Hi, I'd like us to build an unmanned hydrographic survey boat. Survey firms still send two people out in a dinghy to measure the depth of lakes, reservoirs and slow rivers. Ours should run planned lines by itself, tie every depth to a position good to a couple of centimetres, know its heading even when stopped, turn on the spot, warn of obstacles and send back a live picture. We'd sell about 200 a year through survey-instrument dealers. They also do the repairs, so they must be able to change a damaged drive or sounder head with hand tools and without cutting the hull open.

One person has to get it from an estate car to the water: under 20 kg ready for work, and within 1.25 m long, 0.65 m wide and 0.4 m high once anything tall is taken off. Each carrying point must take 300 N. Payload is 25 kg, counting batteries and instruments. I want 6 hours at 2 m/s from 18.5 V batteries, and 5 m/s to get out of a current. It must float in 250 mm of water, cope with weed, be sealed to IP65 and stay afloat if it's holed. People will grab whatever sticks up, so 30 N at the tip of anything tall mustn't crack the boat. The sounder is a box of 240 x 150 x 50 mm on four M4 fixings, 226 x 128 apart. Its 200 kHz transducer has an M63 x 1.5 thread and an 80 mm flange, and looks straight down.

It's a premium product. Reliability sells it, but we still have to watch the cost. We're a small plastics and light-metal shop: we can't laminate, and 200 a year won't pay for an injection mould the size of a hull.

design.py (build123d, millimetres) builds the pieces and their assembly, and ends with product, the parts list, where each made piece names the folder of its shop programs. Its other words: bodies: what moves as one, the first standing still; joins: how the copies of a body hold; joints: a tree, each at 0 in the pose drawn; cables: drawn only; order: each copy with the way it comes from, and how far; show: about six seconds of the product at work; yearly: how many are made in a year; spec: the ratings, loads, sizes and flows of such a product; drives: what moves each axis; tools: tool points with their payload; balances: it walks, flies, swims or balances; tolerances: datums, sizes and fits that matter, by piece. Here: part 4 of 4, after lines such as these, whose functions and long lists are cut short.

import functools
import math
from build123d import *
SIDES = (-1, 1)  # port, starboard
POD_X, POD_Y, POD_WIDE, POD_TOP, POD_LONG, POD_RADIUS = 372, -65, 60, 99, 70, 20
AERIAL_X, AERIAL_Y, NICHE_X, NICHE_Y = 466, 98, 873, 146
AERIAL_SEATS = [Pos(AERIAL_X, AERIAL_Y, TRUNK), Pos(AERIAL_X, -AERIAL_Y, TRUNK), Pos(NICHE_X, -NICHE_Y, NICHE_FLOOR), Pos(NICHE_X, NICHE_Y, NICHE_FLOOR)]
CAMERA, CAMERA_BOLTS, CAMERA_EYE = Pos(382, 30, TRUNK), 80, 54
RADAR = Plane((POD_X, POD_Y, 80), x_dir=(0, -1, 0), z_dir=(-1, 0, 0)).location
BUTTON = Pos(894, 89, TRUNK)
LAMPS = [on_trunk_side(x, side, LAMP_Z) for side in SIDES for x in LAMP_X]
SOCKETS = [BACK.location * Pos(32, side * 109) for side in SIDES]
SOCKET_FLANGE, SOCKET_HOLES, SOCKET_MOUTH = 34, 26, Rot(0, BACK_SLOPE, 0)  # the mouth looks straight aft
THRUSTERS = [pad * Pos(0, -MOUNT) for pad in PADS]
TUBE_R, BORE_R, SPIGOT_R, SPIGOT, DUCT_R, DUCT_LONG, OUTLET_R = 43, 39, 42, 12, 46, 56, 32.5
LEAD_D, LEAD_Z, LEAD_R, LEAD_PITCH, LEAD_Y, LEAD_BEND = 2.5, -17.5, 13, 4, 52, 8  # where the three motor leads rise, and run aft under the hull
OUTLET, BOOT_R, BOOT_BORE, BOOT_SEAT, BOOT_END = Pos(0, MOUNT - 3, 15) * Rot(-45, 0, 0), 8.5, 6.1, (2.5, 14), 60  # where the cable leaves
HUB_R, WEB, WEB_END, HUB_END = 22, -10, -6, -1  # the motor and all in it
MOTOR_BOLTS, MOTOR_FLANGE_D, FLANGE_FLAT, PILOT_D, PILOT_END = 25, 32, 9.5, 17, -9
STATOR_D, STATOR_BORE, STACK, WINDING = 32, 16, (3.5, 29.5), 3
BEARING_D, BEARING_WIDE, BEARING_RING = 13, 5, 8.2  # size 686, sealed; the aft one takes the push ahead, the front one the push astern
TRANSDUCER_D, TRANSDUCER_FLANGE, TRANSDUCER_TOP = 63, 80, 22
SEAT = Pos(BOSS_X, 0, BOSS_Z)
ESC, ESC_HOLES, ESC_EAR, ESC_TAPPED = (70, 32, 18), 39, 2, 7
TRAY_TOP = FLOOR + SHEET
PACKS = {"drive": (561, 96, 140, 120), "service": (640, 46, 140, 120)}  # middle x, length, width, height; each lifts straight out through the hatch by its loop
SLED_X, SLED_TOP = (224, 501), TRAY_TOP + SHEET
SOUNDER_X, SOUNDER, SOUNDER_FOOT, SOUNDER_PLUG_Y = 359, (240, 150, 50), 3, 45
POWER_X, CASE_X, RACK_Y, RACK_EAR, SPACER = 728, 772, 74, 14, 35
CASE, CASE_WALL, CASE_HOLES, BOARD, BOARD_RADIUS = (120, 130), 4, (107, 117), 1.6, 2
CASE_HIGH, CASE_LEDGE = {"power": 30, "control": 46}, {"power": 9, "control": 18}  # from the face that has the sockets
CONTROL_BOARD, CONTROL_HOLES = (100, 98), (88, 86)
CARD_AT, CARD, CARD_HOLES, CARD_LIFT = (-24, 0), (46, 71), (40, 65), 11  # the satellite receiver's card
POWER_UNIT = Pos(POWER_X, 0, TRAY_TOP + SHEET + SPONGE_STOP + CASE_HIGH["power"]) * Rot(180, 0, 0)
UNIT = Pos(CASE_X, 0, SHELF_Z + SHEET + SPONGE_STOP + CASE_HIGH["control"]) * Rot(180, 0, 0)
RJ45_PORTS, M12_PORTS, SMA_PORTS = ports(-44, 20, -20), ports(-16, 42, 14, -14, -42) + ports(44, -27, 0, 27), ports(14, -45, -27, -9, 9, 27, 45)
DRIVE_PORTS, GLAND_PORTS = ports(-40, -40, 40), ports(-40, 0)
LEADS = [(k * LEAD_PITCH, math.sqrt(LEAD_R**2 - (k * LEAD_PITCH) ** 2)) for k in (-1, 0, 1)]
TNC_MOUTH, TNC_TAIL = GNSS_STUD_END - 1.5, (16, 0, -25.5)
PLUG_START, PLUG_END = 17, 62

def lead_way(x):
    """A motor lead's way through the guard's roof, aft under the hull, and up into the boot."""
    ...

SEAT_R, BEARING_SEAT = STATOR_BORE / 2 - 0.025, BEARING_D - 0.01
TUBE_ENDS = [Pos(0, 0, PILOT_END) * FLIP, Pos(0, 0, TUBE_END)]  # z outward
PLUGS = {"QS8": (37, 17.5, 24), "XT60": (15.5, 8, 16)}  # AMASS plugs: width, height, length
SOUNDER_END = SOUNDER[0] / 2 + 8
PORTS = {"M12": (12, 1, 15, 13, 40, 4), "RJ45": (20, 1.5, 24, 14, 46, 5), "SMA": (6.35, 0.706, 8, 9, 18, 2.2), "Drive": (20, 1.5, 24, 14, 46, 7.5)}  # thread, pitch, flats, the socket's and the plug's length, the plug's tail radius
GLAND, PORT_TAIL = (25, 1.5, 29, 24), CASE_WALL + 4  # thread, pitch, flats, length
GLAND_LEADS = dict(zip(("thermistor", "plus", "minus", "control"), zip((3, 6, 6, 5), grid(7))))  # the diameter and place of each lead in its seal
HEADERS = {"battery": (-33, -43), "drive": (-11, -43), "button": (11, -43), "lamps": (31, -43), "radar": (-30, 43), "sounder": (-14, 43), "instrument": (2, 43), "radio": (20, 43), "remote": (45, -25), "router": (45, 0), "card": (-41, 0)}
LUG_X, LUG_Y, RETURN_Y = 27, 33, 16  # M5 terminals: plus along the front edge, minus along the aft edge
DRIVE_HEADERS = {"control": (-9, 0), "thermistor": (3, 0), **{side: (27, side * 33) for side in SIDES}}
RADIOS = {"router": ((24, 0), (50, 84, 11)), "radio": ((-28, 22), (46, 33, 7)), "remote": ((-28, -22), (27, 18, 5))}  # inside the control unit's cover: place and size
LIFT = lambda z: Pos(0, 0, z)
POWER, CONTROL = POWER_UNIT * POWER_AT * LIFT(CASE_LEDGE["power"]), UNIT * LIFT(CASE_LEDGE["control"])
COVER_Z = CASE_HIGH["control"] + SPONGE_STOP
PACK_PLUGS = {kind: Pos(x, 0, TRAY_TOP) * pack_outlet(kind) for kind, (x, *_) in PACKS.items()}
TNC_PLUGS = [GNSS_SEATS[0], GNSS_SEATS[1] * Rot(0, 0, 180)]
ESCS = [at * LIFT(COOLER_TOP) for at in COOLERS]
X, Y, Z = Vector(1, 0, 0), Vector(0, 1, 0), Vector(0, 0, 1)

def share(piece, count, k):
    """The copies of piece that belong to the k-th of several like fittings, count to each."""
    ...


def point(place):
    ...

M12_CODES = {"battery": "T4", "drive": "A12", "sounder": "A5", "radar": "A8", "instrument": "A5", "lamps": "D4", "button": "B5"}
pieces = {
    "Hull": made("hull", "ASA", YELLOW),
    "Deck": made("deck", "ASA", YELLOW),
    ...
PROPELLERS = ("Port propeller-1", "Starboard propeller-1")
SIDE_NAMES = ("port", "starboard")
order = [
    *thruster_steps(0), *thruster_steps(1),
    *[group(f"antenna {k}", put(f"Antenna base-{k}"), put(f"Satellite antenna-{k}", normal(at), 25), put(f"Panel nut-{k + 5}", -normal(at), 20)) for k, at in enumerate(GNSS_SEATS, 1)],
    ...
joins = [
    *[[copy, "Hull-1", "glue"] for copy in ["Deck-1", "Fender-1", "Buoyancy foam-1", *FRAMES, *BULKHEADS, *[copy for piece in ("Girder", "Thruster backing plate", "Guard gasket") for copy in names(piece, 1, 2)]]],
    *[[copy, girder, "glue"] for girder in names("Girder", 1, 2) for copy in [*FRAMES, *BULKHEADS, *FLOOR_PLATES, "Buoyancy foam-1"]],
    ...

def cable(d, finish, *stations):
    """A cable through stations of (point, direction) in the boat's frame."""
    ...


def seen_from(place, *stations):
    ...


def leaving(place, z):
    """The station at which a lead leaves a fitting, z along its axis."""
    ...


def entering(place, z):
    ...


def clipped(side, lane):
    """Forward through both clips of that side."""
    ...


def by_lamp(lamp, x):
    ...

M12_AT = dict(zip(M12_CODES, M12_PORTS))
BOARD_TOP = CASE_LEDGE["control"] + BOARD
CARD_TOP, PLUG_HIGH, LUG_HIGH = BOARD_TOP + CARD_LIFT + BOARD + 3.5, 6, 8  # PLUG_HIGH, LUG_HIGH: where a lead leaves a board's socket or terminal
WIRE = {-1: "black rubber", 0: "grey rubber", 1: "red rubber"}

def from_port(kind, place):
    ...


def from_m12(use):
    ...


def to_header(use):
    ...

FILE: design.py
def pigtail(d, socket, lane, side, *ends):
    """Inside the control case: from a socket, under the board, round its edge on that side at x = lane, and on through the ends."""
    x, y, _ = socket.position
    edge, low = CONTROL_BOARD[1] / 2 + 6, CASE_LEDGE["control"] - 3.5
    under = [((x + (lane - x) * 0.75, side * (edge - 11), low), (0.02 * (lane - x), side, 0))] if side * y < edge - 20 else []
    return cable(d, "grey plastic", *seen_from(UNIT, ((x, y, PORT_TAIL), Z), *under, ((lane, side * edge, BOARD_TOP + 5), Z), *ends))


def through_gland(lead):
    at = POWER_UNIT * GLAND_PORTS[0] * GLAND_LEADS[lead][1]
    return entering(at, GLAND[3] + 4), leaving(at, -PORT_TAIL)


def on_power_board(x, y, high, way):
    return seen_from(POWER, ((x, y, BOARD + high), way))[0]


def battery_lead(lead, pole, *ends):
    d, (x, y, z) = GLAND_LEADS[lead][0], (PACK_PLUGS["drive"] * Pos(9 * pole, -PLUGS["QS8"][1] / 2, 15)).position
    return cable(d, WIRE[pole], ((x, y, z), X), ((x + 72, y, z), X), *through_gland(lead), *ends)


def drive_lead(side, pole):
    """From a drive plug, down beside the rack, to the front of that side's speed controller."""
    plug, lane = POWER_UNIT * DRIVE_PORTS[side > 0] * Pos(0, -4.5 * side * pole), side * (RACK_Y + 5 * pole)
    top = leaving(plug, PORTS["Drive"][4])
    return cable(4 if pole else 3, WIRE[pole], top, ((702, lane, top[0].Z), -Z), ((702, lane, TRAY_TOP + 4), -Z), *seen_from(ESCS[side > 0], ((-ESC[0] / 2, 5 * side * pole, ESC[2] / 2), X)))


def from_drive_socket(side, pole):
    return leaving(POWER_UNIT * DRIVE_PORTS[side < 0] * Pos(0, 4.5 * side * pole), -PORT_TAIL)


def to_sounder(side):
    """Forward beside the packs, and into the sounder's plug on that side."""
    end, z = SOUNDER_X + SOUNDER_END, SLED_TOP + SOUNDER[2] / 2
    return ((end + 38, side * 81, z), -X), ((end + 19, side * 63, z), (-0.1, -side, 0)), ((end, side * SOUNDER_PLUG_Y, z), -X)


# Drive rail, 18.5 V, 76 A peak: drive battery -> QS8 -> gland -> M5 terminals of the power board (a 60 A fuse and a MOSFET switch for each side) -> sealed plug -> 60 A speed controller, limited to 38 A
#   -> three phases -> stern socket and plug -> outside loop -> stator. The motors are sensorless, with no brake or encoder; the water that runs through them cools them.
#   Of the 700 W that each side draws at most, about 570 reach the shaft.
# Service rail, 18.5 V, 3.5 A: service battery -> XT60 -> M12 -> control board (5 A fuse, MOSFET switch), whose three converters each draw straight from it:
#   12 V, 4 A for router, camera (on the spare pairs of its Ethernet lead), sounder, a further instrument of up to 10 W, radar and lamps, which take 2.9 A together;
#   5 V, 1 A for radios and antennas; and 3.3 V, 1 A for controller, log, inertial sensor and receiver.
#   Each supply that leaves the case has its own current limit: sounder and instrument 1.1 A each, camera 0.75 A, radar and lamps 0.35 A each, antennas 0.25 A. A short turns that port off, and no other.
# The power button has a pole for each rail's switch, so it cuts the drives whatever the controller does. The stop output of the remote control's receiver breaks the same line to both drive switches. The control board sends each speed controller its pulse, and holds it at neutral when commands cease.
#   It reads their current, speed and heat over CAN, and the drive pack's voltage and heat from the power board.
# The camera's steppers and home switches hang on the camera's own board. Six coaxial leads join the antennas to receiver, router and radios.
# The phases have bullet plugs at each speed controller and a potted splice in each boot, the lead to the lamps forks in its plug, the leads on the terminals have ring lugs,
#   and the leads to the sounder and to the modules on the control unit's cover are longer than drawn, so that each can be drawn out
cables = [
    battery_lead("plus", 1, on_power_board(-LUG_X, 0, LUG_HIGH, (1, 0, -1.3))),
    battery_lead("minus", -1, on_power_board(-LUG_X - 3, 3.5, 17, X), on_power_board(LUG_X, 0, LUG_HIGH, (1, 0, -0.4))),
    battery_lead("thermistor", 0, on_power_board(-LUG_X, 8, 17, X), on_power_board(*DRIVE_HEADERS["thermistor"], PLUG_HIGH, -Z)),
    cable(5, "grey rubber", from_m12("drive"), ((736, 4, 68), -X), *through_gland("control"), on_power_board(-LUG_X - 3, -3.5, 18, X), on_power_board(*DRIVE_HEADERS["control"], PLUG_HIGH, (0.5, 0, -1))),
    *[cable(4, WIRE[1], from_drive_socket(side, 1), on_power_board(-LUG_X, side * LUG_Y, LUG_HIGH, (1, 0, -0.5))) for side in SIDES],
    *[cable(4, WIRE[-1], from_drive_socket(side, -1), on_power_board(-LUG_X - 5, side * 42, 16, X), on_power_board(LUG_X, side * RETURN_Y, LUG_HIGH, (1, -side * 0.6, -0.3))) for side in SIDES],
    *[cable(3, WIRE[0], from_drive_socket(side, 0), on_power_board(-LUG_X - 8, side * 37, 18, X), on_power_board(LUG_X - 12, side * 35, 17, X), on_power_board(*DRIVE_HEADERS[side], PLUG_HIGH, -Z)) for side in SIDES],
    *[drive_lead(side, pole) for side in SIDES for pole in WIRE],
    *[cable(3.5, colour, *seen_from(esc, ((ESC[0] / 2, 4.5 * k, ESC[2] / 2), X)), ((839, side * 55 + 4.5 * k, -72), Z), ((839, side * 57 + 4.5 * k, -16), Z), ((862, side * 72 + 4.5 * k, 2), (1, side * 0.8, 0)),
            ((912, side * 107 + 4.5 * k, 7), (1, side * 0.2, 0.4)), entering(socket * Pos(0, 4.5 * k), -12))
      for side, esc, socket in zip(SIDES, ESCS, SOCKETS) for k, colour in ((-1, "blue rubber"), (0, "yellow rubber"), (1, "black rubber"))],
    *[cable(12, "#26262a rubber", leaving(socket * SOCKET_MOUTH, PLUG_END), ((1048, side * 113, 35), (1, side * 0.2, -0.03)), ((1092, side * 127, -3), (0, side * 0.2, -1)), ((1066, side * 129, -43), (-1, 0, -0.45)), entering(thruster * OUTLET, BOOT_END), entering(thruster * OUTLET, 3))
      for side, socket, thruster in zip(SIDES, SOCKETS, THRUSTERS)],
    *[cable(LEAD_D, "black rubber", *seen_from(thruster, ((x, y, STACK[0] - WINDING), -Z), ((x, y, WEB + 1.5), -Z), ((x, y + 9, LEAD_Z), Y), *[(edge @ 1, edge % 1) for edge in lead_way(x).order_edges()]))
      for thruster in THRUSTERS for x, y in LEADS],
    *[cable(3, WIRE[pole], leaving(PACK_PLUGS["service"] * Pos(3.6 * pole, 0), PLUGS["XT60"][2]), ((653, 29 + 3.6 * pole, 71), X), ((742, 42 + 2 * pole, 63), X), entering(UNIT * M12_AT["battery"] * Pos(0, 2 * pole), PORTS["M12"][4])) for pole in SIDES],
    cable(4, "black rubber", from_m12("button"), ((821, 44, 65), (0.3, 1, 0)), ((845, 76, 36), (0.6, 0.4, -1)), ((878, 88, 16), X), entering(BUTTON, -30)),
    *[cable(4, "white rubber", from_m12("lamps"), ((822, side * 20, 72), (0.3, side, 0)), ((838, side * 88, 44), (0, side, -0.6)), by_lamp(lamp, 13), entering(lamp, -16)) for side, lamp in zip(SIDES, LAMPS[1::2])],
    *[cable(4, "white rubber", leaving(aft, -16), by_lamp(aft, -13), *clipped(side, 8.3), by_lamp(fore, 13), entering(fore, -16)) for side, fore, aft in zip(SIDES, LAMPS[::2], LAMPS[1::2])],
    cable(4, "black rubber", from_m12("radar"), ((751, -58, 66), (-0.3, -1, 0)), ((728, -114, 48), (-0.7, -1, -0.4)), *clipped(-1, 3.8), ((490, -100, 14), (-1, 0.5, -0.1)), ((435, -70, 20), (-1, 0.3, 0.5)), ((403, POD_Y, 58), Z), entering(RADAR, -10)),
    cable(5, "blue rubber", from_port("RJ45", RJ45_PORTS[0]), ((726, 39, 74), (-0.1, 1, 0)), ((716, 108, 53), (-0.3, 1, -0.5)), *clipped(1, -2), ((470, 105, 20), (-1, -0.5, 0)), ((402, 46, 26), (-1, -0.8, 0.1)), entering(CAMERA, -8)),
    cable(5, "grey rubber", from_m12("sounder"), ((741, -29, 70), (-1, -1, 0)), ((690, -70, 46), (-1, -0.5, -0.8)), ((630, -81, -20), (-1, 0, -0.8)), *to_sounder(-1)),
    cable(5, "black rubber", leaving(SEAT, TRANSDUCER_TOP), ((604, 18, -93), (-0.3, 1, 0)), ((584, 62, -92), (-0.5, 1, 0.1)), ((564, 82, -74), (-0.7, 0.1, 1)), *to_sounder(1)),
    *[cable(3, "black rubber", from_port("SMA", SMA_PORTS[k]), ((789, side * 57, 40), (0.3, side, 0)), ((815, side * 120, 4), (0.7, side, -0.4)), ((860, side * NICHE_Y, -2.5), X), entering(seat, -14)) for k, side, seat in ((0, -1, AERIAL_SEATS[2]), (5, 1, AERIAL_SEATS[3]))],
    *[cable(3, "black rubber", from_port("SMA", SMA_PORTS[k]), ((783, side * 42, 45), (-0.3, side, 0)), ((758, side * 104, 42), (-0.7, side, 0)), *clipped(side, -7), ((484, side * 102, 28), (-1, -side * 0.3, 0)), entering(seat, -14))
      for k, side, seat in ((1, -1, AERIAL_SEATS[1]), (4, 1, AERIAL_SEATS[0]))],
    cable(3, "black rubber", from_port("SMA", SMA_PORTS[2]), ((786, -28, 50), -Y), ((764, -106, 46), (-0.7, -1, -0.2)), *clipped(-1, 0), ((440, -95, 8), (-1, 0.35, -0.1)), *seen_from(TNC_PLUGS[0], (TNC_TAIL, -X))),
    cable(3, "black rubber", from_port("SMA", SMA_PORTS[3]), ((800, 13, 44), X), ((830, 13, 46), X), *seen_from(TNC_PLUGS[1], (TNC_TAIL, -X))),
    *[pigtail(2, M12_AT[use], HEADERS[use][0] - math.copysign(9, HEADERS[use][0]), math.copysign(1, HEADERS[use][1]), to_header(use)) for use in M12_CODES],
    *[cable(2, "grey plastic", *seen_from(UNIT, ((x, y, PORT_TAIL), Z), ((-53, y, BOARD_TOP + 4), Z), ((-53, y, CARD_TOP - 5), Z), ((-45, y, CARD_TOP + 3), X), ((-1, y, CARD_TOP + 3), X))) for x, y, _ in (at.position for at in RJ45_PORTS)],
    *[pigtail(1.2, SMA_PORTS[k], -4, side, ((-12, side * 42, CARD_TOP - 2), -side * Y), ((-12, side * (CARD[1] / 2 - 9), CARD_TOP - 2), -side * Y)) for k, side in ((2, 1), (3, -1))],
    *[pigtail(1.2, SMA_PORTS[k], 22, side, ((22, side * RADIOS["router"][1][1] / 2, COVER_Z - 6), -side * Y)) for k, side in ((1, 1), (4, -1))],
    *[pigtail(1.2, SMA_PORTS[k], 12, side, ((x - 5, y + side * size[1] / 2, COVER_Z - 3), (-0.5, -side, 0))) for k, side, ((x, y), size) in ((0, 1, RADIOS["radio"]), (5, -1, RADIOS["remote"]))],
    cable(3, "grey plastic", *seen_from(UNIT, (to_header("router")[0], Z), ((*HEADERS["router"], COVER_Z - RADIOS["router"][1][2]), Z))),
    *[cable(2, "grey plastic", *seen_from(UNIT, (to_header(use)[0], Z), ((3, side * 47, COVER_Z - 11), (-1, 0, 0.2)), ((x + 8, y + side * size[1] / 2, COVER_Z - 3), (-0.6, -side, 0.2)))) for use, side in (("radio", 1), ("remote", -1)) for (x, y), size in [RADIOS[use]]],
]

EYE = point(CAMERA * LIFT(CAMERA_EYE))
product = {
    "name": "Unmanned hydrographic survey boat",
    "yearly": 200,
    "pieces": pieces,
    "bodies": {
        "boat": ["Hull-1"],
        **{f"{side} rotor": [PROPELLERS[k], *[f"{piece}-{k + 1}" for piece in ("Magnet rotor", "Rotor plate", "Propeller shaft", "Shaft circlip", "Shaft collar", "Collar screw, thread lock")], *share("Propeller screw, thread lock", 3, k), *share("Sealed bearing inner ring", 2, k)] for k, side in enumerate(SIDE_NAMES)},
        "camera head": ["Camera pan head-1"],
        "camera lens": ["Camera lens-1"],
    },
    "joins": joins,
    "joints": [
        *[{"name": f"{side} propeller", "type": "hinge", "on": "boat", "moves": f"{side} rotor", "at": point(at), "axis": list(X)} for side, at in zip(SIDE_NAMES, THRUSTERS)],
        {"name": "camera pan", "type": "hinge", "on": "boat", "moves": "camera head", "at": EYE, "axis": list(Z), "range": [-177.5, 177.5]},
        {"name": "camera tilt", "type": "hinge", "on": "camera head", "moves": "camera lens", "at": EYE, "axis": list(Y), "range": [0, 75]},
    ],
    "drives": [
        *[{"joint": f"{side} propeller", "by": [f"Stator-{k}", f"Magnet rotor-{k}"], "rated": 0.85, "peak": 0.95, "speed": 42000} for k, side in enumerate(SIDE_NAMES, 1)],
        {"joint": "camera pan", "by": ["Camera base-1", "Camera pan head-1"], "rated": 0.05, "peak": 0.1, "speed": 60},
        {"joint": "camera tilt", "by": ["Camera pan head-1", "Camera lens-1"], "rated": 0.03, "peak": 0.05, "speed": 50},
    ],
    "tools": [{"on": "Battery cradle-1", "at": point(Pos(PACKS["drive"][0], 0, TRAY_TOP)), "payload_kg": 25}],
    "tolerances": {"Bearing tube": {"datums": [[MOTOR_FLANGE_D / 2 - 1, 0, WEB_END], [PILOT_D / 2, 0, WEB_END - 1]],
                                    "features": [{"at": list((at * Pos(BEARING_SEAT / 2, 0, -BEARING_WIDE / 2)).position), "size": "JS6", "position": 0.02, "ra": 0.8} for at in TUBE_ENDS]}},
    "balances": True,  # it floats
    "cables": cables,
    "order": order,
    "show": [
        {"light": True, "seconds": 0.5},
        {"move": {"port propeller": 1440, "starboard propeller": -1440, "camera pan": 120}, "seconds": 2, "steady": True},
        {"move": {"port propeller": 2880, "starboard propeller": -720, "camera pan": -120, "camera tilt": 50}, "seconds": 2, "steady": True},
        {"move": {"port propeller": 4320, "starboard propeller": -2160, "camera pan": 0, "camera tilt": 0}, "seconds": 2, "steady": True},
    ],
    "spec": {
        "size": [1000, None, None], "grams": 15500, "volts": 18.5, "watts": 139, "run_hours": 6, "ip": 65, "use": "boat, outdoor, wet", "rpm": 7000,  # the hull's length; the mean draw at 2 m/s
        "loads": [*[{"on": f"{end} handle-1", "newtons": 300, "way": list(Z)} for end in ("Bow", "Stern")], *[{"on": copy, "newtons": 100, "way": list(-X)} for copy in PROPELLERS]],
        "flows": [{"of": "water", "bar": 0.3, "in": point(at * Pos(0, -20, -80)), "out": point(at * Pos(0, -22, DUCT_LONG - 1)), "bore": 4} for at in THRUSTERS],
    },
}
